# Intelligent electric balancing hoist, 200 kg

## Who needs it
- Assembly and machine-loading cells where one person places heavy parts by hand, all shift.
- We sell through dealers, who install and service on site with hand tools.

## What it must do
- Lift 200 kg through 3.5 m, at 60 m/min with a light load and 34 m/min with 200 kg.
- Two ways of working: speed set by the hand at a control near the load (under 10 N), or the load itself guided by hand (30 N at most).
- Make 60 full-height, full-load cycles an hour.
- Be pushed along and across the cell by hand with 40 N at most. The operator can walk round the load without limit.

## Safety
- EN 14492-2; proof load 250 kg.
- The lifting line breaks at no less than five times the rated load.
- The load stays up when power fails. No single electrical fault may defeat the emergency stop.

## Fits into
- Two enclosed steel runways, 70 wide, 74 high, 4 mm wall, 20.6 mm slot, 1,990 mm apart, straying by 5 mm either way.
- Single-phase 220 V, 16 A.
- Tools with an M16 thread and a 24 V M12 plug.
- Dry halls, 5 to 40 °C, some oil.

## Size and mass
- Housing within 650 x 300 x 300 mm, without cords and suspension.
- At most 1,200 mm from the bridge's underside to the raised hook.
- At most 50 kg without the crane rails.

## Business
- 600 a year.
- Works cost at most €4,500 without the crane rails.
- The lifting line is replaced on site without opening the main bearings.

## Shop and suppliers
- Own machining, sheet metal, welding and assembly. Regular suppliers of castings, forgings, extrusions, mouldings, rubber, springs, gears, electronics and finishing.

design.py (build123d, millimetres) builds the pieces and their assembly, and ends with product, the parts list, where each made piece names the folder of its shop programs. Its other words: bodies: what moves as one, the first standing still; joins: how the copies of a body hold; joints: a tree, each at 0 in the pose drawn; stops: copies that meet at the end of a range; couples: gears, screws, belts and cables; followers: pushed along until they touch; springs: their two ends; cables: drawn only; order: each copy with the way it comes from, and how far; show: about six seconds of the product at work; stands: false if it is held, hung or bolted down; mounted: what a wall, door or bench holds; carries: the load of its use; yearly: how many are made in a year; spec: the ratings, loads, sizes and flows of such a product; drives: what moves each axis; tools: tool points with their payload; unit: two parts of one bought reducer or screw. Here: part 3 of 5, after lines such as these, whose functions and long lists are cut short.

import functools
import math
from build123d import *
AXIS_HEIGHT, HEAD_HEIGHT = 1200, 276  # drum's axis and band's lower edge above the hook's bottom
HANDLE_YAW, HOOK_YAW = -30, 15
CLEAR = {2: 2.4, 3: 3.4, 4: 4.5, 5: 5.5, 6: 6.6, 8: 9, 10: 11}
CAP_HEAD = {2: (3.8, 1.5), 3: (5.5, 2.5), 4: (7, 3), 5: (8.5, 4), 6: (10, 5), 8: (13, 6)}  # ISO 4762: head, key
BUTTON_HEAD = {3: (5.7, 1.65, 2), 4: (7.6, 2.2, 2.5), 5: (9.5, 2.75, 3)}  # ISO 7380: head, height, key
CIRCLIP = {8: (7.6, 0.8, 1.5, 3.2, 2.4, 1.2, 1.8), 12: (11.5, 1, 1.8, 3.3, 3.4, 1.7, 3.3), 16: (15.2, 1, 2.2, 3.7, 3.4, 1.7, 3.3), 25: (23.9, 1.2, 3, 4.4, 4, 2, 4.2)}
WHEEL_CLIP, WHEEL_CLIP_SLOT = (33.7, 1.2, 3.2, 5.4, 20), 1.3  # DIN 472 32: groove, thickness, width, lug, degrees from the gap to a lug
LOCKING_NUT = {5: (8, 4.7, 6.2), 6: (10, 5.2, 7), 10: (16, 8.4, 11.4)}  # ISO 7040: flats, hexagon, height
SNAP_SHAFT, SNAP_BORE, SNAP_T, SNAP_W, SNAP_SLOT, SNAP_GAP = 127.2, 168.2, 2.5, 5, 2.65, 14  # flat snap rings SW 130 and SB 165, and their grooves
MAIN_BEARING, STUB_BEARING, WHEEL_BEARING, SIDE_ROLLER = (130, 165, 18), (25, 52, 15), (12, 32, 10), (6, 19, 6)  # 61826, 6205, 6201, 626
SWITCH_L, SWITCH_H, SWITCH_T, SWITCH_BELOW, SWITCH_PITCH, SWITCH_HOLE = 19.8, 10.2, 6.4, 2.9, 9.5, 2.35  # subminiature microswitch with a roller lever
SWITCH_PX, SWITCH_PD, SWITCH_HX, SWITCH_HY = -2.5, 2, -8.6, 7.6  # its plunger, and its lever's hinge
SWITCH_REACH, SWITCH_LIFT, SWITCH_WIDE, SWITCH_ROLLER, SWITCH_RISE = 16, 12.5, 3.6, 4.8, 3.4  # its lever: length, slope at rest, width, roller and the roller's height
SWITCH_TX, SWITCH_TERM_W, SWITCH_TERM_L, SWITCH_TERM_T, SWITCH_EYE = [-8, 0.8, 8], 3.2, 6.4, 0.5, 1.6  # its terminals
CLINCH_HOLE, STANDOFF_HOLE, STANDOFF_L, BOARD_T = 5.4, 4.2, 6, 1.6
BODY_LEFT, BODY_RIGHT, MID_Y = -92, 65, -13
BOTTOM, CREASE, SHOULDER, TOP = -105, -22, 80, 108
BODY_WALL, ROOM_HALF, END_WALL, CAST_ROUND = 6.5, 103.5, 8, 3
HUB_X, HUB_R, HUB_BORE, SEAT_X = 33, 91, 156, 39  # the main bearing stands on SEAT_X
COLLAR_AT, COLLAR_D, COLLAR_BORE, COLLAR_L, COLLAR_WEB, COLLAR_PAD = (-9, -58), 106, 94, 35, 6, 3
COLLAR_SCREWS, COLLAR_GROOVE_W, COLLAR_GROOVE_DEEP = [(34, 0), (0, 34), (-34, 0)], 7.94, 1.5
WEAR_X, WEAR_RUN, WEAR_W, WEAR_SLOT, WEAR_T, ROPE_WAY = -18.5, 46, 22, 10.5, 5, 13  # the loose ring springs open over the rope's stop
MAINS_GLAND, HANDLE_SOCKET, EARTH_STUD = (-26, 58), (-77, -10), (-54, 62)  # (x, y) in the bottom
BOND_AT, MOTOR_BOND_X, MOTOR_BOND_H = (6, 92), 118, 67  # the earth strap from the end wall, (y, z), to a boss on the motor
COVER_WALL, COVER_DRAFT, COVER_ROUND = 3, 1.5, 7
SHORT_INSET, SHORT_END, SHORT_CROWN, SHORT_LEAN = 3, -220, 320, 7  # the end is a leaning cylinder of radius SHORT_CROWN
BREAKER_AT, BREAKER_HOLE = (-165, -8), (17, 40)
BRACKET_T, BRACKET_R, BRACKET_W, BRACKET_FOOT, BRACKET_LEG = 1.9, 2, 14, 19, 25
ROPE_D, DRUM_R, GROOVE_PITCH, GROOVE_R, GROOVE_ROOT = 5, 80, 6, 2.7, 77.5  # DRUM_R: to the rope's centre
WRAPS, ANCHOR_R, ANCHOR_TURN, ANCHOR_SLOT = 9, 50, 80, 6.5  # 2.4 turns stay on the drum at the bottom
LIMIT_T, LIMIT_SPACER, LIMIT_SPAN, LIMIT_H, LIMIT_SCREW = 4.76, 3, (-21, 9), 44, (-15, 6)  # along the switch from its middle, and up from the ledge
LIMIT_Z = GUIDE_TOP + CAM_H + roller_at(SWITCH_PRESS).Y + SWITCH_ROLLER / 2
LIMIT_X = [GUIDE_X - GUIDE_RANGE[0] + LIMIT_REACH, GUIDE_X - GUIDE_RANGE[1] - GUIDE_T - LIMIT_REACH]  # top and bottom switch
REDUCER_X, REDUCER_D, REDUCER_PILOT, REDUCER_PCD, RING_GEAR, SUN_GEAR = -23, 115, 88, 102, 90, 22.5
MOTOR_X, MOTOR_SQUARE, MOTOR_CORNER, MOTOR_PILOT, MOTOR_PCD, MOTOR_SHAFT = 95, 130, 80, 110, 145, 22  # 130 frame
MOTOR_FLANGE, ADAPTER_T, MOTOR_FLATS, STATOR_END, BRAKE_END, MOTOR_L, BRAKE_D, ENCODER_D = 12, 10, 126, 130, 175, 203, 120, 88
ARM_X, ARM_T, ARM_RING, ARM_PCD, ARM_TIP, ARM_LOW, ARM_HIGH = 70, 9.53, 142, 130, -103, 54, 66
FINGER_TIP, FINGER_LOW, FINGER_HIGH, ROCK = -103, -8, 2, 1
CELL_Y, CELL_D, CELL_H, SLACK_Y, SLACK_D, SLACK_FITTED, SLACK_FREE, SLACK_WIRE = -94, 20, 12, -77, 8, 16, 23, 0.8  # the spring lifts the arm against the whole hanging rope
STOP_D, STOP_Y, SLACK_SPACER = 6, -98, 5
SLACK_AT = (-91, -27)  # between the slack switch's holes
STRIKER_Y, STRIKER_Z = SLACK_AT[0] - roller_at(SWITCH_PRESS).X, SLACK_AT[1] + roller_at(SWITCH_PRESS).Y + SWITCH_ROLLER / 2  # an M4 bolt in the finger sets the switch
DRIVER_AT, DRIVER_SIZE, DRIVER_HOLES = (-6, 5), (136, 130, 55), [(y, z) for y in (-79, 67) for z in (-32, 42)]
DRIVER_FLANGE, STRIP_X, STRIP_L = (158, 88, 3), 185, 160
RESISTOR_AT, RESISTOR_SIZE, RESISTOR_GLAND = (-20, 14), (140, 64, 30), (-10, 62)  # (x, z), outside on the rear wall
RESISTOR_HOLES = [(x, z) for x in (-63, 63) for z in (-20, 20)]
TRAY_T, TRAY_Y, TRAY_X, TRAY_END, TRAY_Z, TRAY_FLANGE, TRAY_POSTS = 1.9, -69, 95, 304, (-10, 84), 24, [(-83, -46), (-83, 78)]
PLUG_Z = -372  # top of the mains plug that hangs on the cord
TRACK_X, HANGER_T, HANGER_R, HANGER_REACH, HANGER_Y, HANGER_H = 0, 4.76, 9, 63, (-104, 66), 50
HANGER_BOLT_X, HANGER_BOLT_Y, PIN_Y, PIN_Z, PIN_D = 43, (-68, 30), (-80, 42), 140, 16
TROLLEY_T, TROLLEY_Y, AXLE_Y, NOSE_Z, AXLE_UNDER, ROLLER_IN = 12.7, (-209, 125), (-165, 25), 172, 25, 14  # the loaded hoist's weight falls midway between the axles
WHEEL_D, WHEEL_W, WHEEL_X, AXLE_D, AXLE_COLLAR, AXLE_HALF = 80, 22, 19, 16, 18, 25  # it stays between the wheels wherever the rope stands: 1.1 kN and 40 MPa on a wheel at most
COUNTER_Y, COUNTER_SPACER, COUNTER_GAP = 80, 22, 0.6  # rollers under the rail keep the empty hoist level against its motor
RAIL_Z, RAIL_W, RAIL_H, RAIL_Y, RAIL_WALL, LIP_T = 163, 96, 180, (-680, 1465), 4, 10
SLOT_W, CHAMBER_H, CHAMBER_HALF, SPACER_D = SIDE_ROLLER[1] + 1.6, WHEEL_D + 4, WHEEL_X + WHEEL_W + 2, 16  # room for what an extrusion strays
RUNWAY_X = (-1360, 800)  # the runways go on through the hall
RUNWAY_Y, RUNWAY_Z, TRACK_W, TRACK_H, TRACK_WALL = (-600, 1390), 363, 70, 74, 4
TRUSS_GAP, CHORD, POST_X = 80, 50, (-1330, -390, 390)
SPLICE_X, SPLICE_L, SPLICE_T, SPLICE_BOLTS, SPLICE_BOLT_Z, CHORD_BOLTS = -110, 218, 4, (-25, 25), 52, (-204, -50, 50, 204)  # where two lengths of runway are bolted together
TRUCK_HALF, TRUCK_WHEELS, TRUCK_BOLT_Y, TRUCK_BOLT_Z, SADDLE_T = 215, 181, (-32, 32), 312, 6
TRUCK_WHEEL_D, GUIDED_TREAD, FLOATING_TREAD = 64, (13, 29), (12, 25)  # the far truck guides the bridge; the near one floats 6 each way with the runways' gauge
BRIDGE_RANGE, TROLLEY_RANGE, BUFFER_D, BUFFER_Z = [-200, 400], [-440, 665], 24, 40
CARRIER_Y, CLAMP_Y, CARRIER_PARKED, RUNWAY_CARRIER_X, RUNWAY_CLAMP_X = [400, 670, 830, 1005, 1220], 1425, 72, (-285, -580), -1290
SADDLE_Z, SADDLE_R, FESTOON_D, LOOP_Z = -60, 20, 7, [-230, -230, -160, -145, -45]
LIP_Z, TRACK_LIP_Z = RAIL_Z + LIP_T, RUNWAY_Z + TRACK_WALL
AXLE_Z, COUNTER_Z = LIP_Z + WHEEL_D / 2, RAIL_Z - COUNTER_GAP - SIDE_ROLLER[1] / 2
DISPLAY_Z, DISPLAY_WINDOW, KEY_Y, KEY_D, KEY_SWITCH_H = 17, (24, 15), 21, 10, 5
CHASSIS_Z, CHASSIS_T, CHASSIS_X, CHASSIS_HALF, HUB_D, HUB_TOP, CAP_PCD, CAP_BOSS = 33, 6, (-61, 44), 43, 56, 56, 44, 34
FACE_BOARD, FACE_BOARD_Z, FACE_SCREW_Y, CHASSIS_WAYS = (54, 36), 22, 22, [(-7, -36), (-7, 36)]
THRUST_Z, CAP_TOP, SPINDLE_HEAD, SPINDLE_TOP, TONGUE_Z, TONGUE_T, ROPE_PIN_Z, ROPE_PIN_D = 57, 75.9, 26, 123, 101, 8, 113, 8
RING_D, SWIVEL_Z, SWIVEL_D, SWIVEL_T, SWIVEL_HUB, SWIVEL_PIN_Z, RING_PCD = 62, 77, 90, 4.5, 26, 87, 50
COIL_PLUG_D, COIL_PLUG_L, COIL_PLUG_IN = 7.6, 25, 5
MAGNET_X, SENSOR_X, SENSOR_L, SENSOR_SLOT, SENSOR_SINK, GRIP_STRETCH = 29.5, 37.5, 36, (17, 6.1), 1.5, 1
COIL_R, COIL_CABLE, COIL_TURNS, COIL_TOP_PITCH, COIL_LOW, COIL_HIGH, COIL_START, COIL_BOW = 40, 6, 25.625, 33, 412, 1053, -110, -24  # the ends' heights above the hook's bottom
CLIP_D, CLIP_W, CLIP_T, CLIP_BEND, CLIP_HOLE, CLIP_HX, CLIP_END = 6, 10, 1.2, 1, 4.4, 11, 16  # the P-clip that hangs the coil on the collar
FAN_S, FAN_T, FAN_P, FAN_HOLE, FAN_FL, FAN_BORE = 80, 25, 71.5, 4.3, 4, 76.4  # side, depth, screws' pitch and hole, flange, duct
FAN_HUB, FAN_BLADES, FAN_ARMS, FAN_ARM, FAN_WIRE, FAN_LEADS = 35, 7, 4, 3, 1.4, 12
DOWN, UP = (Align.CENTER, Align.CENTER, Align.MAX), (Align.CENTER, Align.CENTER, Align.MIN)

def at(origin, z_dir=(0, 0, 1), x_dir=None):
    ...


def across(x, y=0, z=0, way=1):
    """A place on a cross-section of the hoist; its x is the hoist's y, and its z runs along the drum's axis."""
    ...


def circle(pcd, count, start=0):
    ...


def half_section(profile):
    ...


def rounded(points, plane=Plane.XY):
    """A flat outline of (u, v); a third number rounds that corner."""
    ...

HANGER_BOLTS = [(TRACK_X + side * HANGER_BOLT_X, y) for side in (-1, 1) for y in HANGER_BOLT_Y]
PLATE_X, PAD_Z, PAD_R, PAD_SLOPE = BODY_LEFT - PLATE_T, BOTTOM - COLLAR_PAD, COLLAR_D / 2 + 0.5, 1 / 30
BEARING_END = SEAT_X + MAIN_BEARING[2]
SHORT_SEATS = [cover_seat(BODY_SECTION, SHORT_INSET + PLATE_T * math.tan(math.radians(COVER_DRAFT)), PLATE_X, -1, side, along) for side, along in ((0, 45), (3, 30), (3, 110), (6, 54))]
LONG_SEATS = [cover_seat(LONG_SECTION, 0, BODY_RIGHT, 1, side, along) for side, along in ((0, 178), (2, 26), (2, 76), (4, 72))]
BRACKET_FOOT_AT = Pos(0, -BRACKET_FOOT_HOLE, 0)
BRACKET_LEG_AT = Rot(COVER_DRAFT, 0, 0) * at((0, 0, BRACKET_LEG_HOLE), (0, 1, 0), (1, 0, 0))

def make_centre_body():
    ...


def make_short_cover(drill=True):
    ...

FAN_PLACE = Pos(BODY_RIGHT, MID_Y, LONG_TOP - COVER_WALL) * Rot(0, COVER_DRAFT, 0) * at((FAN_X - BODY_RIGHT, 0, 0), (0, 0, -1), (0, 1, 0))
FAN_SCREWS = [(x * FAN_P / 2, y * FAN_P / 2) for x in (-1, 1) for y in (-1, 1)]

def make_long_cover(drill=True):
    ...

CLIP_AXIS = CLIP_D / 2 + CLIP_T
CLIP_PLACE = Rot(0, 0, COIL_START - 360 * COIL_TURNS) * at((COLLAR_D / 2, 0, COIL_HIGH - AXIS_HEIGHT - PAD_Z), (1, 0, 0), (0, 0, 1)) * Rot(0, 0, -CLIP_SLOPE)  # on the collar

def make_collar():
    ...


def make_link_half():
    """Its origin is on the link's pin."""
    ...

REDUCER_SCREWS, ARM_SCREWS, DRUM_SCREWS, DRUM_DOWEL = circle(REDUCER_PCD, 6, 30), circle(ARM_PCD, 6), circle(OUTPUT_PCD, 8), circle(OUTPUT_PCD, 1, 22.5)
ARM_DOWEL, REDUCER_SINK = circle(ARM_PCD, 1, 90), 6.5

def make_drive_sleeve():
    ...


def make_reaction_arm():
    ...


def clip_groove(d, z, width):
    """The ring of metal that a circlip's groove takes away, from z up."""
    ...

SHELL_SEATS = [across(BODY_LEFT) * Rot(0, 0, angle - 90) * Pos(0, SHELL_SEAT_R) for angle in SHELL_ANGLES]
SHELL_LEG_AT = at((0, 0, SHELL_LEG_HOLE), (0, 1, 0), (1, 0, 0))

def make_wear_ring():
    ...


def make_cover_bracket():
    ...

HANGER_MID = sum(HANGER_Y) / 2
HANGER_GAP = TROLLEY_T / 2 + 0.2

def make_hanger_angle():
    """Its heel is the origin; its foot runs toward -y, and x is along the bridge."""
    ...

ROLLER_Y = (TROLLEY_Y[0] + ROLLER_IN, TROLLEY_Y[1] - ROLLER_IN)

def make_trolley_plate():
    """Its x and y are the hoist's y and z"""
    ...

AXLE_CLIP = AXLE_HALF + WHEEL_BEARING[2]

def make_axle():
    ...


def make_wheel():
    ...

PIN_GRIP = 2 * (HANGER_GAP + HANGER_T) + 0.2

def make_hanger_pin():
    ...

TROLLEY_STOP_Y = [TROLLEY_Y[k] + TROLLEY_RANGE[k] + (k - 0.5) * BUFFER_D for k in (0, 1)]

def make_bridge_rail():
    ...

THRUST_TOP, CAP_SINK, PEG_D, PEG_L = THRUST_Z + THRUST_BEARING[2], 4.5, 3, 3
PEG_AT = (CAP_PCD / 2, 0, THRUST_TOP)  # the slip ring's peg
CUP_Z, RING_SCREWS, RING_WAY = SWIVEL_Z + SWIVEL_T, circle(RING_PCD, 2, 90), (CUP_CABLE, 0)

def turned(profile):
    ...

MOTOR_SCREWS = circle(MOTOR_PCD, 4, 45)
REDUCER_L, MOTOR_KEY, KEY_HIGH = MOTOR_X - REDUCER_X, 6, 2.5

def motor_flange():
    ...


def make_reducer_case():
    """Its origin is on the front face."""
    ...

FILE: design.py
def make_motor_case():
    """Its origin is on the flange's face: 130 frame, 110 pilot, four 9 mm holes on a 145 circle."""
    with BuildPart() as case:
        extrude(motor_flange(), MOTOR_FLANGE)
        Cylinder(MOTOR_PILOT / 2 - 0.02, 5, align=DOWN)
        with BuildSketch(Plane.XY.offset(MOTOR_FLANGE)):
            RegularPolygon(MOTOR_FLATS / 2, 8, major_radius=False, rotation=22.5)
            Circle(MOTOR_FLATS / 2 + 3, mode=Mode.INTERSECT)
        extrude(amount=STATOR_END - MOTOR_FLANGE)
        with Locations((0, 0, STATOR_END)):
            Cylinder(BRAKE_D / 2, BRAKE_END - STATOR_END, align=UP)
            Cylinder(ENCODER_D / 2, MOTOR_L - STATOR_END, align=UP)
        chamfer(case.edges().group_by(Axis.Z)[-1], 4)
        with Locations((20, MOTOR_FLATS / 2 - 3, 100), (0, ENCODER_D / 2 - 3, BRAKE_END + 13)):  # sockets for power with brake, and for the encoder
            Box(18, 20, 22, align=(Align.CENTER, Align.MIN, Align.CENTER))
        with Locations(at((0, MOTOR_BOND_H, MOTOR_BOND_X - MOTOR_X), (0, 1, 0))):  # earth boss
            Cylinder(6, 6, align=DOWN)
            Hole(2.5, 9)
        revolve(half_section([(0, -5), (25.1, -5), (25.1, 12), (114, 12), (114, 120), (25.1, 120), (25.1, 132), (108, 132), (108, 170), (20.1, 170), (20.1, 177), (76, 177), (76, MOTOR_L - 4), (0, MOTOR_L - 4)]), Axis.Z, mode=Mode.SUBTRACT)
        with Locations(*MOTOR_SCREWS):
            Cylinder(CLEAR[8] / 2, MOTOR_FLANGE, align=UP, mode=Mode.SUBTRACT)
    return case.part


def make_motor_stator():
    return turned([(72, 32), (80, 32), (80, 16, 4), (106, 16, 4), (106, 32), (114, 32), (114, 100), (106, 100), (106, 116, 4), (80, 116, 4), (80, 100), (72, 100)])


def make_motor_rotor():
    with BuildPart() as rotor:
        revolve(half_section([(0, -36), (MOTOR_SHAFT, -36, 1), (MOTOR_SHAFT, -6), (25, -6), (25, 12.1), (32, 12.1), (32, 32), (70.5, 32), (70.5, 100), (32, 100), (32, 119.9), (25, 119.9), (25, 134),
                              (92, 134), (92, 139.7), (20, 139.7), (20, 192), (0, 192)]), Axis.Z)
        with BuildSketch(Plane.YZ):  # parallel key
            with Locations((0, -21)):
                SlotOverall(25, MOTOR_KEY, rotation=90)
        extrude(amount=MOTOR_SHAFT / 2 + KEY_HIGH)
    return rotor.part


def make_motor_brake():
    return turned([(34, 140), (108, 140), (108, 170), (34, 170)])


def make_motor_encoder():
    return turned([(20.4, 177), (56, 177), (56, 196), (0, 196), (0, 193), (20.4, 193)])


def make_servo_driver():
    """Its origin is the middle of its back."""
    w, h, t = DRIVER_SIZE
    with BuildPart() as driver:
        Box(w, h, t, align=UP)
        Box(*DRIVER_FLANGE, align=UP)
        with Locations((0, 0, 8)), GridLocations(7, 0, 9, 1):  # heat sink
            Box(4, h, 12, align=UP, mode=Mode.SUBTRACT)
        with Locations((0, h / 2, t), (0, -h / 2, t)):  # ledges of the plug-in terminals
            Box(w - 20, 24, 22, align=DOWN, mode=Mode.SUBTRACT)
        with Locations(*[(DRIVER_AT[0] - y, z - DRIVER_AT[1]) for y, z in DRIVER_HOLES]):
            Hole(CLEAR[4] / 2)
    return driver.part


def make_edge_strip():
    """Its origin is on the tray's top edge, in the middle of the sheet."""
    with BuildPart() as strip:
        with BuildSketch(Plane.YZ):
            with Locations((0, 1.2)):
                RectangleRounded(TRAY_T + 2.4, 8, 1, align=(Align.CENTER, Align.MAX))
            Rectangle(TRAY_T - 0.06, 8, align=(Align.CENTER, Align.MAX), mode=Mode.SUBTRACT)
        extrude(amount=STRIP_L / 2, both=True)
    return strip.part


def make_braking_resistor():
    length, w, t = RESISTOR_SIZE
    with BuildPart() as resistor:
        Box(length, w, 2, align=UP)
        Box(length - 26, w, t, align=UP)
        with Locations((0, 0, t)), GridLocations(0, 6, 1, 10):
            Box(length, 3, 8, align=DOWN, mode=Mode.SUBTRACT)
        with Locations(*RESISTOR_HOLES):
            Hole(CLEAR[4] / 2)
    return resistor.part


def make_breaker():
    """A snap-in rocker; its origin is on the panel's face."""
    w, length = BREAKER_HOLE
    with BuildPart() as breaker:
        Box(w + 3, length + 5, 2, align=UP)
        Box(w - 0.2, length - 0.2, 26, align=DOWN)
        extrude(rounded([(-14, 2), (14, 2), (14, 6.5), (0, 3.5), (-14, 3)], Plane.YZ), w / 2 - 2, both=True)
        for side in (-1, 1):
            extrude(rounded([(side * (length / 2 - 0.1), -COVER_WALL - 0.3), (side * (length / 2 + 0.5), -COVER_WALL - 0.3), (side * (length / 2 - 0.1), -12)], Plane.YZ), 4, both=True)
    return breaker.part


def make_load_cell():
    return turned([(0, 0), (CELL_D, 0, 0.3), (CELL_D, CELL_H - 2.5, 0.5), (5, CELL_H - 2), (5, CELL_H, 0.6), (0, CELL_H)])


def gland(d, cable):
    """A cable gland with its thread toward -z."""
    with BuildPart() as part:
        revolve(half_section([(cable, -8), (d, -8), (d, 0), (d + 2, 0), (d + 2, 1.4 * d, 3), (cable, 1.4 * d)]), Axis.Z)
        for z, h in ((0, 3.5), (6, 0.55 * d)):
            with BuildSketch(Plane.XY.offset(z)):
                RegularPolygon(d / 2 + 1.5, 6, major_radius=False)
                Circle(cable / 2, mode=Mode.SUBTRACT)
            extrude(amount=h)
    return part.part


PLUG_ELBOW, PLUG_ARM = 22, 30


def make_handle_socket():
    """M12 panel socket with its M16 thread toward -z."""
    return turned([(12, -8), (16, -8), (16, 0), (19, 0), (19, 6, 0.6), (12, 6), (12, 14), (0, 14), (0, -4), (12, -4)])


def make_handle_plug():
    """The angled plug on the coiled cable; its origin is the socket's, and the cable leaves along x."""
    with BuildPart() as plug:
        revolve(half_section([(12, 6), (15, 6, 0.5), (15, 16), (13, 16), (13, PLUG_ELBOW + 6.5, 2), (0, PLUG_ELBOW + 6.5), (0, 14), (12, 14)]), Axis.Z)
        with Locations(across(0, 0, PLUG_ELBOW)):
            Cone(5.5, 4.5, PLUG_ARM, align=UP)
            Cylinder(COIL_CABLE / 2, PLUG_ARM, align=UP, mode=Mode.SUBTRACT)
    return plug.part


def make_coil_plug():
    """The straight plug on the coiled cable; its origin is on the slip ring's top."""
    top = COIL_PLUG_L - COIL_PLUG_IN
    return turned([(0, -COIL_PLUG_IN), (COIL_PLUG_D, -COIL_PLUG_IN, 0.4), (COIL_PLUG_D, top), (COIL_CABLE, top), (COIL_CABLE, 1 - COIL_PLUG_IN), (0, 1 - COIL_PLUG_IN)])


def make_mains_plug():
    with BuildPart() as plug:
        Box(32, 26, 28, align=DOWN)
        fillet(plug.edges(), 3)
    return plug.part


def make_mains_socket():
    with BuildPart() as socket:
        Box(34, 28, 28, align=DOWN)
        fillet(socket.edges(), 4)
        Cylinder(5.5, 92, align=DOWN)
    return socket.part


# ================================================================ bought units of the handle and the crane
RING_SPLIT = 71


def make_ring_stator():
    with BuildPart() as stator:
        revolve(half_section([(CAP_BOSS + 0.06, THRUST_TOP), (RING_D, THRUST_TOP), (RING_D, RING_SPLIT - 0.1), (CAP_BOSS + 4, RING_SPLIT - 0.1), (CAP_BOSS + 4, CAP_TOP), (CAP_BOSS + 0.06, CAP_TOP)]), Axis.Z)
        with Locations(PEG_AT):
            Cylinder(PEG_D / 2, PEG_L, align=DOWN)
    return stator.part


def make_ring_rotor():
    with BuildPart() as rotor:
        revolve(half_section([(CAP_BOSS + 4.2, RING_SPLIT), (RING_D, RING_SPLIT), (RING_D, SWIVEL_Z), (CAP_BOSS + 4.2, SWIVEL_Z)]), Axis.Z)
        with Locations(*[(*p, SWIVEL_Z) for p in RING_SCREWS]):
            Hole(1.5, 5)
        with Locations((*RING_WAY, SWIVEL_Z)):  # socket for the coil's plug
            Hole(COIL_PLUG_D / 2, COIL_PLUG_IN)
    return rotor.part


FORK_W, FORK_TOP, FORK_SWING = 17, 52, 15


def make_rope_fork():
    """A swaged fork terminal; its origin is on its pin."""
    with BuildPart() as fork:
        revolve(half_section([(0, -9), (20, -9, 3), (20, 15), (9, 22), (9, FORK_TOP, 1), (ROPE_D, FORK_TOP), (ROPE_D, 22), (0, 22)]), Axis.Z)
        Box(30, FORK_W, 200, mode=Mode.INTERSECT)
        Box(30, TONGUE_T + 0.4, 23, mode=Mode.SUBTRACT)
        with Locations(at((0, 0, 0), (0, 1, 0))):
            Hole(ROPE_PIN_D / 2 + 0.05)
    return fork.part


def make_rope_pin():
    with BuildPart() as pin:
        revolve(half_section([(0, -2.5), (12, -2.5, 0.5), (12, 0), (ROPE_PIN_D, 0), (ROPE_PIN_D, FORK_W + 3, 0.6), (0, FORK_W + 3)]), Axis.Z)
        add(clip_groove(8, FORK_W + 0.1, 0.9), mode=Mode.SUBTRACT)
    return pin.part


def make_stop_body():
    return turned([(0, -14), (15, -14), (15, -9), (16, -9), (16, 0), (19, 0), (19, 3.5), (10.2, 3.5), (10.2, -6), (0, -6)])


def make_stop_head():
    with BuildPart() as head:
        revolve(half_section([(0, -3), (10, -3), (10, 6.5), (23, 6.5, 0.5), (23, 14), (0, 14)]), Axis.Z)
        fillet(head.edges().group_by(Axis.Z)[-1], 4)
    return head.part


def make_tool_socket():
    """M12 panel socket under its cap."""
    return turned([(0, -14), (12, -14), (12, 0), (20, 0), (20, 4, 1), (14, 4), (14, 3), (11, 3), (11, 5, 0.6), (0, 5)])


def make_grip_sensor():
    with BuildPart() as sensor:
        Box(6, 10, SENSOR_L, align=DOWN)
        Hole(1.5, 7)
    return sensor.part


def make_display():
    with BuildPart() as display:
        Box(DISPLAY_WINDOW[0] + 3, DISPLAY_WINDOW[1] + 4, 7, align=UP)
    return display.part


def make_runway():
    """Enclosed steel track under a tube chord; its origin lies between the track's lips, on which the wheels run."""
    top = TRACK_H - TRACK_WALL
    with BuildPart() as runway:
        with BuildSketch(Plane.YZ.offset(RUNWAY_X[0])):
            with Locations((0, TRACK_H / 2 - TRACK_WALL)):
                RectangleRounded(TRACK_W, TRACK_H, 6)
                RectangleRounded(TRACK_W - 2 * TRACK_WALL, TRACK_H - 2 * TRACK_WALL, 1, mode=Mode.SUBTRACT)
            Rectangle(SLOT_W, 3 * TRACK_WALL, mode=Mode.SUBTRACT)
            with Locations((0, top + TRUSS_GAP + CHORD / 2)):
                RectangleRounded(CHORD, CHORD, 5)
                RectangleRounded(CHORD - 6, CHORD - 6, 2, mode=Mode.SUBTRACT)
        extrude(amount=RUNWAY_X[1] - RUNWAY_X[0])
        with BuildSketch(Plane.XY.offset(top)):
            with Locations(*[(x, 0) for x in POST_X]):
                RectangleRounded(CHORD, CHORD - 12, 4)
                RectangleRounded(CHORD - 6, CHORD - 18, 1, mode=Mode.SUBTRACT)
        extrude(amount=TRUSS_GAP)
        with BuildSketch(Plane.YZ.offset(SPLICE_X)):  # the splice's sleeve
            with Locations((0, top + SPLICE_T)):
                RectangleRounded(TRACK_W + 2 * SPLICE_T, 2 * TRACK_H, 6 + SPLICE_T, align=(Align.CENTER, Align.MAX))
            with Locations((0, top - 1)):
                RectangleRounded(TRACK_W - 2, 2 * TRACK_H, 5, align=(Align.CENTER, Align.MAX), mode=Mode.SUBTRACT)
            with Locations((0, 4)):
                Rectangle(2 * TRACK_W, 2 * TRACK_H, align=(Align.CENTER, Align.MAX), mode=Mode.SUBTRACT)
        extrude(amount=SPLICE_L / 2, both=True)
        with BuildSketch(Plane.YZ.offset(SPLICE_X)):  # the seam of the chord
            with Locations((0, top + TRUSS_GAP + CHORD / 2)):
                Rectangle(CHORD + 2, CHORD + 2)
                RectangleRounded(CHORD - 3, CHORD - 3, 3.5, mode=Mode.SUBTRACT)
        extrude(amount=1, both=True, mode=Mode.SUBTRACT)
        for bolts, half, z in ((SPLICE_BOLTS, TRACK_W / 2 + SPLICE_T, SPLICE_BOLT_Z), (CHORD_BOLTS, CHORD / 2, top + TRUSS_GAP + CHORD / 2)):
            with Locations(*[at((SPLICE_X + x, side * half, z), (0, side, 0)) for x in bolts for side in (-1, 1)]):
                add(hexagon(16, 6.4))
        with Locations(*[at((x, 0, BUFFER_Z), (0, 1, 0)) for x in BRIDGE_STOP_X]):
            Hole(CLEAR[10] / 2, TRACK_W)
    return runway.part


BRIDGE_STOP_X = [TRACK_X + BRIDGE_RANGE[k] + (2 * k - 1) * (TRUCK_HALF + BUFFER_D / 2) for k in (0, 1)]


def end_truck(tread, guided):
    """Its origin is level with the runway's lips, over the bridge's middle."""
    rail_top, low, cheek = RAIL_Z + RAIL_H - TRACK_LIP_Z, TRUCK_BOLT_Z - 18 - TRACK_LIP_Z, RAIL_W / 2 + SADDLE_T
    half = [(cheek + 10, low), (TRUCK_HALF - 20, -12, 10), (TRUCK_HALF, 4), (TRUCK_HALF, BUFFER_Z + 12, 3), (TRUCK_WHEELS - 35, BUFFER_Z + 12, 8), (TRUCK_WHEELS - 75, 10, 20)]
    with BuildPart() as truck:
        extrude(rounded(half + [(-p[0], *p[1:]) for p in half[::-1]], Plane.XZ), 4, both=True)
        with Locations((0, 0, low)):
            Box(2 * cheek, 100, rail_top + SADDLE_T - low, align=UP)
            Box(RAIL_W, 100, rail_top - low, align=UP, mode=Mode.SUBTRACT)
        with Locations(*[across(0, y, TRUCK_BOLT_Z - TRACK_LIP_Z) for y in TRUCK_BOLT_Y]):
            Hole(CLEAR[10] / 2, cheek + 1)
        with Locations(*[at((side * TRUCK_WHEELS, 0, TRUCK_WHEEL_D / 2), (0, 1, 0)) for side in (-1, 1)]):
            Cylinder(6, 2 * tread[1])
            with Locations((0, 0, sum(tread) / 2), (0, 0, -sum(tread) / 2)):
                Cylinder(TRUCK_WHEEL_D / 2, tread[1] - tread[0])
        if guided:
            with Locations(*[(side * (TRUCK_WHEELS - 45), 0, -TRACK_WALL / 2) for side in (-1, 1)]):  # side rollers in the track's slot
                Cylinder(SIDE_ROLLER[1] / 2, 8)
    return truck.part


def make_end_truck():
    return end_truck(GUIDED_TREAD, True)


def make_floating_end_truck():
    return end_truck(FLOATING_TREAD, False)

def saddle():
    with BuildPart() as part:
        with Locations((0, 0, -17)):
            Box(38, 14, 5, align=DOWN)
            with Locations((-17, 0), (17, 0)):
                Box(4, 8, -SADDLE_Z - 17, align=DOWN)
        with BuildSketch(Plane.YZ):
            with Locations((0, SADDLE_Z)):
                Circle(SADDLE_R)
                Rectangle(2 * SADDLE_R, SADDLE_R, align=(Align.CENTER, Align.MAX), mode=Mode.SUBTRACT)
        extrude(amount=19, both=True)
    return part.part


def carrier_for(lip):
    """A festoon carrier; its origin is level with the lips."""
    with BuildPart() as part:
        add(saddle())
        with Locations((0, 0, -17)):
            Box(SIDE_ROLLER[1], 56, 36, align=UP)
            Box(38, 30, 17 - lip - 0.3, align=UP)
        with Locations(*[across(0, y, 13) for y in (-17, 17)]):
            Cylinder(3, 50)
            with Locations((0, 0, -24), (0, 0, 24)):
                Cylinder(13, 13)
    return part.part


def end_clamp(lip):
    """The festoon's fixed end, which grips the lips."""
    with BuildPart() as part:
        add(saddle())
        with Locations((0, 0, -17)):
            Box(SIDE_ROLLER[1], 30, 17, align=UP)
            Box(38, 30, 17 - lip, align=UP)
        Box(38, 30, 6, align=UP)
    return part.part


# ================================================================ standard parts
def key_socket(across_flats, top, depth):
    return Solid.extrude(Face(Wire.make_polygon([(*p, top) for p in circle(across_flats / math.cos(math.pi / 6), 6)])), (0, 0, -depth))


@functools.cache
def cap_screw(d, length):
    head, key = CAP_HEAD[d]
    with BuildPart() as screw:
        revolve(half_section([(0, -length), (d, -length, 0.1 * d), (d, 0), (head, 0), (head, d, 0.1 * d), (0, d)]), Axis.Z)
        add(key_socket(key, d, 0.55 * d), mode=Mode.SUBTRACT)
    return screw.part


@functools.cache
def button_screw(d, length):
    head, h, key = BUTTON_HEAD[d]
    with BuildPart() as screw:
        with BuildSketch(Plane.XZ):
            with BuildLine():
                Polyline((0.62 * key, h), (0, h), (0, -length), (0.4 * d, -length), (d / 2, 0.1 * d - length), (d / 2, 0), (head / 2, 0), (head / 2, 0.15 * h))
                RadiusArc((head / 2, 0.15 * h), (0.62 * key, h), -0.55 * head)
            make_face()
        revolve(axis=Axis.Z)
        add(key_socket(key, h, 0.6 * h), mode=Mode.SUBTRACT)
    return screw.part


def hexagon(across_flats, h, bore=0, shank=0, length=0):
    """A nut, a standoff or a hexagon bolt, standing on z = 0."""
    with BuildPart() as part:
        with BuildSketch():
            RegularPolygon(across_flats / 2, 6, major_radius=False)
        extrude(amount=h)
        corner = across_flats * 1.16
        revolve(half_section([(0, 0), (corner, 0, 0.07 * across_flats), (corner, h, 0.07 * across_flats), (0, h)]), Axis.Z, mode=Mode.INTERSECT)
        if shank:
            Cylinder(shank / 2, length, align=DOWN)
        if bore:
            with Locations((0, 0, h)):
                Cylinder(bore / 2, 10 if shank else h, align=DOWN, mode=Mode.SUBTRACT)
    return part.part


def ring(bore, outside, h):
    return turned([(bore, 0), (outside, 0), (outside, h), (bore, h)])


def dowel(d, length):
    return turned([(0, 0), (d, 0, 0.08 * d), (d, length, 0.08 * d), (0, length)])


def bush(bore, outside, length, flange):
    return turned([(bore + 0.04, 1 - length), (outside + 0.04, 1 - length, 0.4), (outside + 0.04, 0), (flange, 0), (flange, 1), (bore + 0.04, 1)])


def cable_bush(hole, bore, wall):
    """A push-in bush, with its flange on z = 0."""
    return turned([(bore, 1.5), (hole + 2.6, 1.5), (hole + 2.6, 0), (hole + 0.06, 0), (hole + 0.06, -wall), (bore, -wall)])


def clinch_nut():
    return turned([(4, -0.9), (CLINCH_HOLE, -0.9), (CLINCH_HOLE, 0), (7.9, 0), (7.9, 2), (4, 2)])


def set_screw(d, length):
    with BuildPart() as screw:
        revolve(half_section([(0, 0), (d, 0, 0.1 * d), (d, -length, 0.18 * d), (0, -length)]), Axis.Z)
        add(key_socket(d / 2, 0, 0.6 * d), mode=Mode.SUBTRACT)
    return screw.part


def shaft_clip(d):
    groove, t, width, lug, lug_w, hole, gap = CIRCLIP[d]
    inner, side = groove / 2, (gap + lug_w) / 2
    with BuildPart() as clip:
        with BuildSketch() as flat:
            with Locations((0, 0.2 * width)):
                Circle(inner + 0.8 * width)
            with Locations((-side, -0.6 * inner), (side, -0.6 * inner)):
                Rectangle(lug_w, inner + lug, align=(Align.CENTER, Align.MAX))
            Circle(inner + lug, mode=Mode.INTERSECT)
            Circle(inner, mode=Mode.SUBTRACT)
            Rectangle(gap, inner + 2 * lug, align=(Align.CENTER, Align.MAX), mode=Mode.SUBTRACT)
            fillet(flat.vertices(), 0.15 * width)
            with Locations(*[(x, -math.sqrt((inner + lug - hole) ** 2 - side ** 2)) for x in (-side, side)]):
                Circle(hole / 2, mode=Mode.SUBTRACT)
        extrude(amount=t)
    return clip.part


def snap_ring(inner, outer):
    with BuildPart() as clip:
        add(ring(inner, outer, SNAP_T))
        with Locations((0, -outer / 2, 0)):
            Box(SNAP_GAP, 4 * SNAP_W, 3 * SNAP_T, mode=Mode.SUBTRACT)
    return clip.part


def locking_nut(d):
    across_flats, body, high = LOCKING_NUT[d]
    with BuildPart() as nut:
        add(hexagon(across_flats, body, d))
        revolve(half_section([(d, body), (0.94 * across_flats, body), (0.94 * across_flats, high, 0.07 * across_flats), (d, high)]), Axis.Z)
    return nut.part


def make_wheel_circlip():
    groove, t, width, lug, gap = WHEEL_CLIP
    with BuildPart() as clip:
        with BuildSketch():
            Circle(groove / 2)
            with Locations((0, -0.2 * width)):
                Circle(groove / 2 - 0.8 * width, mode=Mode.SUBTRACT)
            with PolarLocations(groove / 2 - lug / 2 - 0.9, 2, -90 - gap, 4 * gap):
                Circle(lug / 2 - 0.1)
                Circle(1.25, mode=Mode.SUBTRACT)
            Rectangle(4, groove, align=(Align.CENTER, Align.MAX), mode=Mode.SUBTRACT)
        extrude(amount=t)
    return clip.part


def make_earth_terminal():
    with BuildPart() as terminal:
        with BuildSketch():
            Circle(4.75)
            Rectangle(9, 4, align=(Align.MIN, Align.CENTER))
            Circle(2.65, mode=Mode.SUBTRACT)
        extrude(amount=1)
        with Locations((11, 0, 2)):
            Cylinder(2, 6, rotation=(0, 90, 0))
    return terminal.part


def inner_ring(size):
    d, outer, w = size
    return turned([(d, 0, 0.3), (d + 0.32 * (outer - d), 0), (d + 0.32 * (outer - d), w), (d, w, 0.3)])


def outer_ring(size):
    """The outer ring, with the sealed space of the balls."""
    d, outer, w = size
    race, lip = outer - 0.3 * (outer - d), d + 0.32 * (outer - d) + 0.06
    return turned([(lip, 0.5), (race, 0.5), (race, 0), (outer, 0, 0.3), (outer, w, 0.3), (race, w), (race, w - 0.5), (lip, w - 0.5)])


# ================================================================ units from the catalogue
PSU_L = 78  # length
PSU_W = 51  # width
PSU_H = 28  # height
PSU_HOLES = [[-27.5, 0], [27.5, 0]]  # threaded holes in the base, x and y
PSU_THREAD = 3  # their thread
PSU_SCREW_IN = 2  # how deep a screw may enter the base
PSU_ENDS = 5  # screw terminals
PSU_PITCH = 7.62  # terminals, centre to centre
PSU_STEP = 14  # length of the terminals' end
PSU_VENTS = [6, 4]  # ventilation holes along and across
PSU_VENT_X = -7.0  # middle of the ventilation holes


def make_psu_supply():
    edge = PSU_L / 2 - PSU_STEP  # the cover ends here, the terminals begin
    side = -PSU_W / 2 + 3 + PSU_ENDS * PSU_PITCH / 2  # middle of the terminals
    low = Align.CENTER, Align.CENTER, Align.MIN
    with BuildPart() as supply:
        with Locations((-PSU_STEP / 2, 0, 0)):
            Box(PSU_L - PSU_STEP, PSU_W, PSU_H, align=low)
        Box(PSU_L, PSU_W, 1.5, align=low)
        with Locations((edge + PSU_STEP / 2 - 1, side, 0)):
            Box(PSU_STEP - 2, PSU_ENDS * PSU_PITCH + 1.5, PSU_H - 13, align=low)
        with Locations(*[(edge + PSU_STEP / 2 - 1, side + (k - PSU_ENDS / 2) * PSU_PITCH, 0) for k in range(PSU_ENDS + 1)]):
            Box(PSU_STEP - 2, 1.5, PSU_H - 5, align=low)
        with Locations(*[(edge + PSU_STEP / 2, side + (k + 0.5 - PSU_ENDS / 2) * PSU_PITCH, PSU_H - 13) for k in range(PSU_ENDS)]):
            Cylinder(PSU_PITCH * 0.35, 2.5, align=low)  # terminal screws
        with Locations(*[(edge + PSU_STEP / 2, side + (k + 0.5 - PSU_ENDS / 2) * PSU_PITCH, PSU_H - 10.5) for k in range(PSU_ENDS)]):
            Box(PSU_PITCH * 0.6, 1, 1.6, mode=Mode.SUBTRACT)
        with Locations(Location((edge, PSU_W / 2 - 5, PSU_H / 2), (0, 90, 0))):
            Cylinder(2.5, 4, align=low)  # trims the output voltage
        with Locations((PSU_VENT_X, 0, PSU_H)):
            with GridLocations(8, 8, *PSU_VENTS):
                Cylinder(2.5, 2, mode=Mode.SUBTRACT)
        with Locations(*[(x, y, 0) for x, y in PSU_HOLES]):
            Cylinder(PSU_THREAD / 2, PSU_SCREW_IN, align=low, mode=Mode.SUBTRACT)
    return supply.part


def make_psu_terminal_cover():
    edge = PSU_L / 2 - PSU_STEP
    with BuildPart() as cover:
        with Locations((edge + 0.3, -PSU_W / 2 + 3 + PSU_ENDS * PSU_PITCH / 2, PSU_H - 0.5)):
            Box(PSU_STEP - 0.3, PSU_ENDS * PSU_PITCH + 1.5, 1.2, align=(Align.MIN, Align.CENTER, Align.MAX))
        with Locations((PSU_L / 2, -PSU_W / 2 + 3 + PSU_ENDS * PSU_PITCH / 2, PSU_H - 0.5)):
            Box(1.2, PSU_ENDS * PSU_PITCH + 1.5, 7, align=(Align.MAX, Align.CENTER, Align.MAX))
    return cover.part


POST_M = 5  # both threads, major diameter
POST_PITCH = 0.8  # thread pitch
POST_L = 30  # length of the hexagon, the height that it gives
POST_STUD = 8  # stud length
POST_AF = 8  # width across flats
POST_DEPTH = 10  # female thread depth


def make_post_standoff():
    up, down = (Align.CENTER, Align.CENTER, Align.MIN), (Align.CENTER, Align.CENTER, Align.MAX)
    with BuildPart() as standoff:
        Cylinder(0.59 * POST_AF, POST_L, align=up)
        chamfer(standoff.edges().filter_by(GeomType.CIRCLE), 0.08 * POST_AF)  # turned ends, which cut the hexagon's corners
        with BuildSketch():
            RegularPolygon(POST_AF / 2, 6, major_radius=False, rotation=30)
        extrude(amount=POST_L, mode=Mode.INTERSECT)
        with Locations((0, 0, POST_L)):
            Cylinder(POST_M / 2, POST_DEPTH, align=down, mode=Mode.SUBTRACT)  # female thread, at its major diameter
        Cylinder(POST_M / 2 - 0.65 * POST_PITCH, 1.5 * POST_PITCH, align=down)  # undercut
        with Locations((0, 0, -1.5 * POST_PITCH)):
            Cylinder(POST_M / 2, POST_STUD - 1.5 * POST_PITCH, align=down)  # stud
        chamfer(standoff.edges().group_by(Axis.Z)[0], 0.6 * POST_PITCH)
    return standoff.part


THRUST_BORE = 15  # bore of the shaft washer
THRUST_OD = 28  # outside diameter of the housing washer
THRUST_H = 9  # height
THRUST_HB = 16  # bore of the housing washer, clear of the shaft
THRUST_R = 0.3  # smallest corner radius of the washers
THRUST_BALL = 4.762  # ball diameter
THRUST_N = 12  # balls


def thrust_helper(bore, outside):
    with BuildPart() as washer:
        Cylinder(outside / 2, (THRUST_H - 0.55 * THRUST_BALL) / 2, align=(Align.CENTER, Align.CENTER, Align.MIN))
        Cylinder(bore / 2, THRUST_H, mode=Mode.SUBTRACT)
        fillet(washer.edges().filter_by(GeomType.CIRCLE).group_by(Axis.Z)[0], THRUST_R)
        with Locations((0, 0, THRUST_H / 2 + 0.02 * THRUST_BALL - 0.02)):
            Torus((THRUST_BORE + THRUST_OD) / 4, 0.52 * THRUST_BALL, mode=Mode.SUBTRACT)  # the groove that the balls run in
    return washer.part


def make_thrust_housing_washer():
    return thrust_helper(THRUST_HB, THRUST_OD)


def make_thrust_balls():
    with BuildPart() as balls:
        Cylinder((THRUST_BORE + THRUST_OD) / 4 + 0.58 * THRUST_BALL, 0.35 * THRUST_BALL)  # the cage
        Cylinder((THRUST_BORE + THRUST_OD) / 4 - 0.58 * THRUST_BALL, THRUST_H, mode=Mode.SUBTRACT)
        with PolarLocations((THRUST_BORE + THRUST_OD) / 4, THRUST_N):
            Sphere(THRUST_BALL / 2)
    return Pos(0, 0, THRUST_H / 2) * balls.part


def make_thrust_shaft_washer():
    return Location((0, 0, THRUST_H), (180, 0, 0)) * thrust_helper(THRUST_BORE, THRUST_OD - 0.2)


def make_switch_case():
    top = SWITCH_H - SWITCH_BELOW
    with BuildPart() as case:
        with Locations((0, top - SWITCH_H / 2, SWITCH_T / 2)):
            Box(SWITCH_L, SWITCH_H, SWITCH_T)
        chamfer(case.edges().filter_by(Axis.Z), 0.4)
        with Locations((-SWITCH_PITCH / 2, 0, SWITCH_T / 2), (SWITCH_PITCH / 2, 0, SWITCH_T / 2)):
            Cylinder(SWITCH_HOLE / 2, SWITCH_T, mode=Mode.SUBTRACT)
        with Locations((SWITCH_PX, top - 1.4, SWITCH_T / 2)):
            Box(SWITCH_PD + 0.9, 2.8, SWITCH_PD + 0.1, mode=Mode.SUBTRACT)  # the plunger's guide
        with Locations((SWITCH_HX, SWITCH_HY, SWITCH_T / 2)):
            Cylinder(0.65, SWITCH_WIDE + 0.2, mode=Mode.SUBTRACT)  # groove for the lever's hinge
        with BuildSketch(Plane.XY.offset(SWITCH_T - 1.2)):
            with Locations((0, top - SWITCH_H / 2)):
                Rectangle(SWITCH_L, SWITCH_H)
                Rectangle(SWITCH_L - 0.4, SWITCH_H - 0.4, mode=Mode.SUBTRACT)
        extrude(amount=0.15, mode=Mode.SUBTRACT)  # joint of case and cover
    return case.part


def make_switch_lever():
    under = (SWITCH_PX - SWITCH_HX) * math.tan(math.radians(SWITCH_LIFT)) + SWITCH_HY  # the lever's height over the plunger
    foot = SWITCH_H - SWITCH_BELOW - 1
    with BuildPart() as lever:
        with Locations(Location((SWITCH_HX, SWITCH_HY, SWITCH_T / 2), (0, 0, SWITCH_LIFT))):
            Cylinder(0.6, SWITCH_WIDE)  # rolled end, the hinge
            with Locations((SWITCH_REACH / 2, 0, 0)):
                Box(SWITCH_REACH, 0.3, SWITCH_WIDE)
            with Locations((SWITCH_REACH, SWITCH_RISE / 2 + 0.3, SWITCH_WIDE / 2 - 0.15), (SWITCH_REACH, SWITCH_RISE / 2 + 0.3, 0.15 - SWITCH_WIDE / 2)):
                Box(2, SWITCH_RISE + 0.9, 0.3)  # ears
            with Locations((SWITCH_REACH, SWITCH_RISE, 0)):
                Cylinder(SWITCH_ROLLER / 2, SWITCH_WIDE - 0.6)
                Cylinder(0.6, SWITCH_WIDE + 0.4)
        with Locations(Location((SWITCH_PX, (under - 0.1 + foot) / 2, SWITCH_T / 2), (90, 0, 0))):
            Cylinder(SWITCH_PD / 2, under - 0.1 - foot)  # the plunger, which follows the lever
    return lever.part


def make_switch_terminals():
    with BuildPart() as tabs:
        with Locations(*[(x, -SWITCH_BELOW - SWITCH_TERM_L / 2, SWITCH_T / 2) for x in SWITCH_TX]):
            Box(SWITCH_TERM_T, SWITCH_TERM_L, SWITCH_TERM_W)
        if SWITCH_EYE:
            with Locations(*[Location((x, -SWITCH_BELOW - SWITCH_TERM_L + 2.2, SWITCH_T / 2), (0, 90, 0)) for x in SWITCH_TX]):
                Cylinder(SWITCH_EYE / 2, 2, mode=Mode.SUBTRACT)
    return tabs.part


def make_fan_frame():
    """The air leaves by its face z = 0."""
    with BuildPart() as frame:
        with BuildSketch(Plane.XY, Plane.XY.offset(FAN_T - FAN_FL)):
            RectangleRounded(FAN_S, FAN_S, (FAN_S - FAN_P) * 0.42)
        extrude(amount=FAN_FL)
        Cylinder(FAN_S / 2 - 0.2, FAN_T, align=UP)
        Cylinder(FAN_BORE / 2, FAN_T, align=UP, mode=Mode.SUBTRACT)
        Cylinder(FAN_HUB / 2, FAN_ARM, align=UP)  # motor's base, with the circuit board inside
        reach = (FAN_BORE + 1 - FAN_HUB) / 2 + 1
        with PolarLocations(FAN_HUB / 2 - 1 + reach / 2, FAN_ARMS):
            Box(reach, 2 * FAN_WIRE + 1.4, FAN_ARM, align=UP)
        with Locations(*FAN_SCREWS):
            Hole(FAN_HOLE / 2)
        with Locations((0, -FAN_HUB / 2 + 1 - FAN_S / 2, FAN_WIRE / 2)):
            Box(2 * FAN_WIRE + 0.1, FAN_S, FAN_WIRE + 0.1, mode=Mode.SUBTRACT)  # the leads' channel, out through the flange
    return frame.part


def make_fan_rotor():
    low, high = FAN_ARM + 0.4, FAN_T - 0.5
    tall, tip = high - low - 0.8, FAN_BORE / 2 - 0.012 * FAN_S - 0.1
    with BuildPart() as blade:
        for r, lean in ((FAN_HUB / 2 - 0.6, 48), (tip + 2, 28)):
            c, s = math.cos(math.radians(lean)), math.sin(math.radians(lean))
            half = tall / s / 2 * 0.94
            with BuildSketch(Plane((r, 0, (low + high) / 2), (0, c, s), (1, 0, 0))):
                with BuildLine():
                    ThreePointArc((-half, 0), (0, half * 0.14 + 0.5 + FAN_S / 150), (half, 0))
                    ThreePointArc((half, 0), (0, half * 0.14), (-half, 0))
                make_face()
        loft()
        with Locations((0, 0, (low + high) / 2)):
            Cylinder(tip, high - low, mode=Mode.INTERSECT)
    with BuildPart() as rotor:
        with Locations((0, 0, (low + high) / 2)):
            Cylinder(FAN_HUB / 2, high - low)
        fillet(rotor.edges().group_by(Axis.Z)[-1], FAN_HUB * 0.04)
        for k in range(FAN_BLADES):
            add(blade.part.rotate(Axis.Z, 360 / FAN_BLADES * k))
    return rotor.part


def make_fan_leads():
    start, end = -FAN_HUB / 2 + 0.9, -FAN_S / 2 - FAN_LEADS
    with BuildPart() as leads:
        with Locations(*[Location((x, (start + end) / 2, FAN_WIRE / 2), (90, 0, 0)) for x in (-FAN_WIRE / 2, FAN_WIRE / 2)]):
            Cylinder(FAN_WIRE / 2 - 0.02, start - end)
    return leads.part


def make_coil_clip():
    """The cable runs along its y."""
    r, b = CLIP_D / 2 + CLIP_T / 2, CLIP_BEND + CLIP_T / 2  # to the middle of the band: the loop, the upper leg's bend
    upper = 1.5 * CLIP_T + 0.2
    fall = math.degrees(math.asin((CLIP_AXIS - upper - b) / (r + b)))
    bend_x = (r + b) * math.cos(math.radians(fall))
    with BuildPart() as band:
        with BuildLine(Plane.XZ) as path:
            Line((CLIP_END, CLIP_T / 2), (0, CLIP_T / 2))
            CenterArc((0, CLIP_AXIS), r, -90, -270 - fall)
            CenterArc((bend_x, upper + b), b, 180 - fall, 90 + fall)
            Line((bend_x, upper), (CLIP_END, upper))
        with BuildSketch(Plane(origin=(CLIP_END, 0, CLIP_T / 2), x_dir=(0, 1, 0), z_dir=(-1, 0, 0))):
            Rectangle(CLIP_W, CLIP_T)
        sweep(path=path.line)
        with Locations((CLIP_HX, 0)):
            Cylinder(CLIP_HOLE / 2, 10, mode=Mode.SUBTRACT)
        fillet(band.edges().filter_by(Axis.Z).group_by(Axis.X)[-1], 0.4 * CLIP_W)  # the legs' rounded ends
    return band.part


# ================================================================ places
HOIST = Pos(0, 0, AXIS_HEIGHT)
HANDLE = Pos(0, -DRUM_R, HEAD_HEIGHT) * Rot(0, 0, HANDLE_YAW)
HOOK = Pos(0, -DRUM_R, 0) * Rot(0, 0, HOOK_YAW)
X, Y, Z = Vector(1, 0, 0), Vector(0, 1, 0), Vector(0, 0, 1)
SEATS = SHORT_SEATS + LONG_SEATS
LIMIT_Y, ROOM_FLOOR = MID_Y - ROOM_HALF, BOTTOM + BODY_WALL
DRUM_TURN = Rot(0, 0, 360 * WRAPS + 180)  # the rope's anchor lies whole turns back from where the rope leaves
LIMIT_BRACKETS = [at((x, LIMIT_Y + LIMIT_T / 2, 0), Y * -way, X * way) for x, way in zip(LIMIT_X, (1, -1))]
LIMIT_SEATS = [at((x, LIMIT_Y + LIMIT_T + LIMIT_SPACER, LIMIT_Z), Y, X) for x in LIMIT_X]  # on the spacers; the levers point down
SLACK_SEAT, TURNED_ROUND = across(BODY_RIGHT + SLACK_SPACER, *SLACK_AT), Pos(0, 0, SWITCH_T) * Rot(0, 180, 0)
SWITCHES = [LIMIT_SEATS[0], LIMIT_SEATS[1] * TURNED_ROUND, SLACK_SEAT * TURNED_ROUND]
LEVER_HINGE = Pos(SWITCH_HX, SWITCH_HY, SWITCH_T / 2)
BONDS = [across(BODY_RIGHT, *BOND_AT) * Rot(0, 0, 180), Pos(MOTOR_BOND_X, 0, MOTOR_BOND_H) * Rot(0, 0, 180)]
SOCKET_UNDER, COIL_CLIP = at((*HANDLE_SOCKET, BOTTOM), -Z, -Y), Pos(*COLLAR_AT, PAD_Z) * CLIP_PLACE
COUNTERS = [across(TRACK_X, COUNTER_Y, COUNTER_Z, way) * Pos(0, 0, TROLLEY_T / 2) for way in (-1, 1)]
BREAKER_PLACE = Pos(*BREAKER_AT, BOTTOM + SHORT_INSET + (BODY_LEFT - BREAKER_AT[0]) * math.tan(math.radians(COVER_DRAFT))) * Rot(0, COVER_DRAFT, 0) * Rot(180, 0, 0)
FACE_PLACE = at((CHASSIS_X[0], 0, FACE_BOARD_Z), -X, -Y)
WHEELS = [across(TRACK_X, y, AXLE_Z, way) for y in AXLE_Y for way in (-1, 1)]
RAIL_STOPS = [across(TRACK_X, y, LIP_Z + BUFFER_Z) for y in TROLLEY_STOP_Y]
RUNWAY_STOPS = [at((x, y, TRACK_LIP_Z + BUFFER_Z), Y) for y in RUNWAY_Y for x in BRIDGE_STOP_X]
TRUCK_BOLTS = [across(TRACK_X, y + dy, TRUCK_BOLT_Z) for y in RUNWAY_Y for dy in TRUCK_BOLT_Y]
FLIP, TRACK_ROOM = Rot(180, 0, 0), TRACK_W - 2 * TRACK_WALL


def on_tray(x, z, off=0.0):
    return HOIST * at((x, TRAY_Y - off, z), -Y, X)


def ringed(x, places, way=1):
    """Places on a cross-section of the hoist."""
    return [HOIST * across(x, y, z, way) for y, z in places]


if __name__ == "__main__":
    bracket, switch, lever, wheel, carrier, link = make_cover_bracket(), make_switch_case(), make_switch_lever(), make_wheel(), carrier_for(LIP_T), make_link_half()
    assembly = Compound(children=[
        *[HOIST * Pos(0, y, TRACK_LIP_Z) * make_runway() for y in RUNWAY_Y],  # Runway
        *[HOIST * p * Pos(0, 0, -TRACK_ROOM / 2) * ring(10.5, BUFFER_D, TRACK_ROOM) for p in RUNWAY_STOPS],  # Buffer
        *[HOIST * p * Pos(0, 0, 0.5 - CHAMBER_HALF) * ring(10.5, BUFFER_D, 2 * CHAMBER_HALF - 1) for p in RAIL_STOPS],  # Rail buffer
        *[HOIST * p * Pos(0, 0, TRACK_W / 2) * hexagon(16, 6.4, 0, 10, 90) for p in RUNWAY_STOPS],  # Runway stop bolt
        *[HOIST * p * Pos(0, 0, RAIL_W / 2) * hexagon(16, 6.4, 0, 10, 110) for p in RAIL_STOPS],  # Rail stop bolt
        *[HOIST * p * Pos(0, 0, RAIL_W / 2 + SADDLE_T) * hexagon(16, 6.4, 0, 10, 120) for p in TRUCK_BOLTS],  # Truck bolt
        *[HOIST * p * Pos(0, 0, -RAIL_W / 2) * ring(10.5, SPACER_D, RAIL_W) for p in TRUCK_BOLTS],  # Rail spacer
        *[HOIST * p * FLIP * Pos(0, 0, half) * locking_nut(10) for places, half in ((RUNWAY_STOPS, TRACK_W / 2), (RAIL_STOPS, RAIL_W / 2), (TRUCK_BOLTS, RAIL_W / 2 + SADDLE_T)) for p in places],  # Crane nut
        HOIST * Pos(TRACK_X, RUNWAY_Y[0], TRACK_LIP_Z) * make_floating_end_truck(),  # Floating end truck-1
        HOIST * Pos(TRACK_X, RUNWAY_Y[1], TRACK_LIP_Z) * make_end_truck(),  # End truck-1
        HOIST * Pos(TRACK_X, 0, RAIL_Z) * make_bridge_rail(),  # Bridge rail-1
        *[HOIST * Pos(TRACK_X, y, LIP_Z) * carrier for y in CARRIER_Y],  # Festoon carrier
        *[HOIST * Pos(x, RUNWAY_Y[1], TRACK_LIP_Z) * Rot(0, 0, 90) * carrier_for(TRACK_WALL) for x in RUNWAY_CARRIER_X],  # Runway carrier
        HOIST * Pos(TRACK_X, CLAMP_Y, LIP_Z) * end_clamp(LIP_T),  # Bridge cable clamp-1
        HOIST * Pos(RUNWAY_CLAMP_X, RUNWAY_Y[1], TRACK_LIP_Z) * Rot(0, 0, 90) * end_clamp(TRACK_WALL),  # Runway cable clamp-1
        HOIST * across(TRACK_X) * make_trolley_plate(),  # Trolley plate-1
        *[HOIST * p * make_axle() for p in WHEELS[1::2]],  # Axle
        *[HOIST * p * Pos(0, 0, WHEEL_X + WHEEL_W) * wheel for p in WHEELS],  # Wheel
        *[HOIST * p * Pos(0, 0, AXLE_HALF) * inner_ring(WHEEL_BEARING) for p in WHEELS],  # Wheel bearing inner
        *[HOIST * p * Pos(0, 0, AXLE_HALF) * outer_ring(WHEEL_BEARING) for p in WHEELS],  # Wheel bearing outer
        *[HOIST * p * Pos(0, 0, AXLE_CLIP) * shaft_clip(12) for p in WHEELS],  # Axle circlip
        *[HOIST * p * Pos(0, 0, AXLE_CLIP) * make_wheel_circlip() for p in WHEELS],  # Wheel circlip
        *[HOIST * at((TRACK_X, y, NOSE_Z), -Z) * ring(6.4, 12, 1.6) for y in ROLLER_Y],  # Roller washer
        *[HOIST * at((TRACK_X, y, NOSE_Z - 1.6), -Z) * ring(*SIDE_ROLLER) for y in ROLLER_Y],  # Side roller
        *[HOIST * at((TRACK_X, y, NOSE_Z - 1.6 - SIDE_ROLLER[2]), -Z) * cap_screw(6, 16) for y in ROLLER_Y],  # Roller screw
        *[HOIST * p * ring(6.2, 10, COUNTER_SPACER) for p in COUNTERS],  # Counter spacer
        *[HOIST * p * Pos(0, 0, COUNTER_SPACER) * ring(*SIDE_ROLLER) for p in COUNTERS],  # Counter roller
        HOIST * COUNTERS[0] * Pos(0, 0, COUNTER_SPACER + SIDE_ROLLER[2]) * cap_screw(6, 80),  # Counter screw-1
        HOIST * COUNTERS[1] * Pos(0, 0, COUNTER_SPACER + SIDE_ROLLER[2]) * locking_nut(6),  # Counter nut-1
        *[HOIST * Pos(TRACK_X + side * HANGER_GAP, HANGER_MID, TOP) * Rot(0, 0, side * 90) * make_hanger_angle() for side in (-1, 1)],  # Hanger angle
        *[HOIST * Pos(x, y, TOP + HANGER_T) * cap_screw(8, 20) for x, y in HANGER_BOLTS],  # Hanger screw
        *[HOIST * across(TRACK_X - HANGER_GAP - HANGER_T, y, PIN_Z) * make_hanger_pin() for y in PIN_Y],  # Hanger pin
        *[HOIST * across(TRACK_X - HANGER_GAP - HANGER_T + PIN_GRIP, y, PIN_Z) * shaft_clip(16) for y in PIN_Y],  # Pin circlip

        HOIST * make_centre_body(),  # Centre body-1
        HOIST * make_short_cover(),  # Short cover-1
        HOIST * make_long_cover(),  # Long cover-1
        *[HOIST * seat * bracket for seat in SEATS],  # Cover bracket
        *[HOIST * p * Pos(0, 0, -BRACKET_T) * FLIP * clinch_nut() for p in [seat * BRACKET_LEG_AT for seat in SEATS] + [seat * SHELL_LEG_AT for seat in SHELL_SEATS]],  # Clinch nut
        *[HOIST * seat * BRACKET_FOOT_AT * Pos(0, 0, BRACKET_T) * button_screw(4, 8) for seat in SEATS + SHELL_SEATS],  # Bracket screw
        *[HOIST * seat * BRACKET_LEG_AT * Pos(0, 0, COVER_WALL) * button_screw(4, 8) for seat in SEATS],  # Cover screw
        HOIST * BREAKER_PLACE * make_breaker(),  # Breaker-1
        HOIST * FAN_PLACE * make_fan_frame(),  # Fan frame-1
        HOIST * FAN_PLACE * make_fan_rotor(),  # Fan rotor-1
        HOIST * FAN_PLACE * make_fan_leads(),  # Fan leads-1
        *[HOIST * FAN_PLACE * Pos(*p, -COVER_WALL) * FLIP * turned([(0, -13), (1.1, -13), (5.5, -8.6), (5.5, 0), (10.4, 0), (10.4, 2.6), (7, 4.5), (0, 4.5)]) for p in FAN_SCREWS],  # Fan screw
        HOIST * Pos(*COLLAR_AT, PAD_Z) * make_collar(),  # Collar-1
        HOIST * Pos(WEAR_X, -DRUM_R, PAD_Z) * make_wear_ring(),  # Wear ring-1
        *[HOIST * at((COLLAR_AT[0] + x, COLLAR_AT[1] + y, PAD_Z - COLLAR_WEB), -Z) * button_screw(5, 16) for x, y in COLLAR_SCREWS],  # Collar screw
        HOIST * at((*MAINS_GLAND, BOTTOM), -Z) * gland(16, 8.2),  # Mains gland-1
        HOIST * SOCKET_UNDER * make_handle_socket(),  # Handle socket-1
        HOIST * SOCKET_UNDER * make_handle_plug(),  # Handle plug-1
        HOIST * COIL_CLIP * make_coil_clip(),  # Coil clip-1
        HOIST * COIL_CLIP * Pos(CLIP_HX, 0, 2 * CLIP_T + 0.2) * button_screw(4, 8),  # Clip screw-1
        HOIST * at((*EARTH_STUD, BOTTOM), -Z) * button_screw(5, 16),  # Earth stud-1
        *[HOIST * p * make_earth_terminal() for p in (Pos(*EARTH_STUD, ROOM_FLOOR) * Rot(0, 0, -45), *BONDS)],  # Earth terminal
        *[HOIST * p * Pos(0, 0, 1) * button_screw(5, 8) for p in BONDS],  # Bond screw
        HOIST * Pos(*EARTH_STUD, ROOM_FLOOR + 1) * locking_nut(5),  # Earth nut-1
        HOIST * Pos(*MAINS_GLAND, PLUG_Z) * make_mains_plug(),  # Mains plug-1
        HOIST * Pos(*MAINS_GLAND, PLUG_Z - 54) * turned([(0, 0), (34, 0, 2), (34, 26, 2), (0, 26)]),  # Mains coupling ring-1
        HOIST * Pos(*MAINS_GLAND, PLUG_Z - 54) * make_mains_socket(),  # Mains socket-1

        HOIST * across(SEAT_X) * outer_ring(MAIN_BEARING),  # Main bearing outer-1
        HOIST * across(SEAT_X) * inner_ring(MAIN_BEARING),  # Main bearing inner-1
        HOIST * across(BEARING_END) * snap_ring(SNAP_BORE - 2 * SNAP_W, SNAP_BORE),  # Bore circlip-1
        HOIST * across(SEAT_X - SNAP_T) * snap_ring(SNAP_SHAFT, SNAP_SHAFT + 2 * SNAP_W),  # Sleeve circlip-1
        HOIST * across(ARM_X) * make_drive_sleeve(),  # Drive sleeve-1
        HOIST * across(ARM_X) * make_reaction_arm(),  # Reaction arm-1
        *[p * button_screw(5, 16) for p in ringed(ARM_X + ARM_T, ARM_SCREWS)],  # Arm screw
        *[p * dowel(4, 16) for p in ringed(ARM_X - 9, ARM_DOWEL)],  # Arm dowel
        HOIST * at((ARM_X + ARM_T / 2, STRIKER_Y, STRIKER_Z + 2.8), -Z) * hexagon(7, 2.8, 0, 4, 20),  # Slack striker-1
        HOIST * Pos(ARM_X + ARM_T / 2, STRIKER_Y, FINGER_HIGH) * hexagon(7, 3.2, 4),  # Striker nut-1
        HOIST * across(REDUCER_X) * make_reducer_case(),  # Reducer case-1
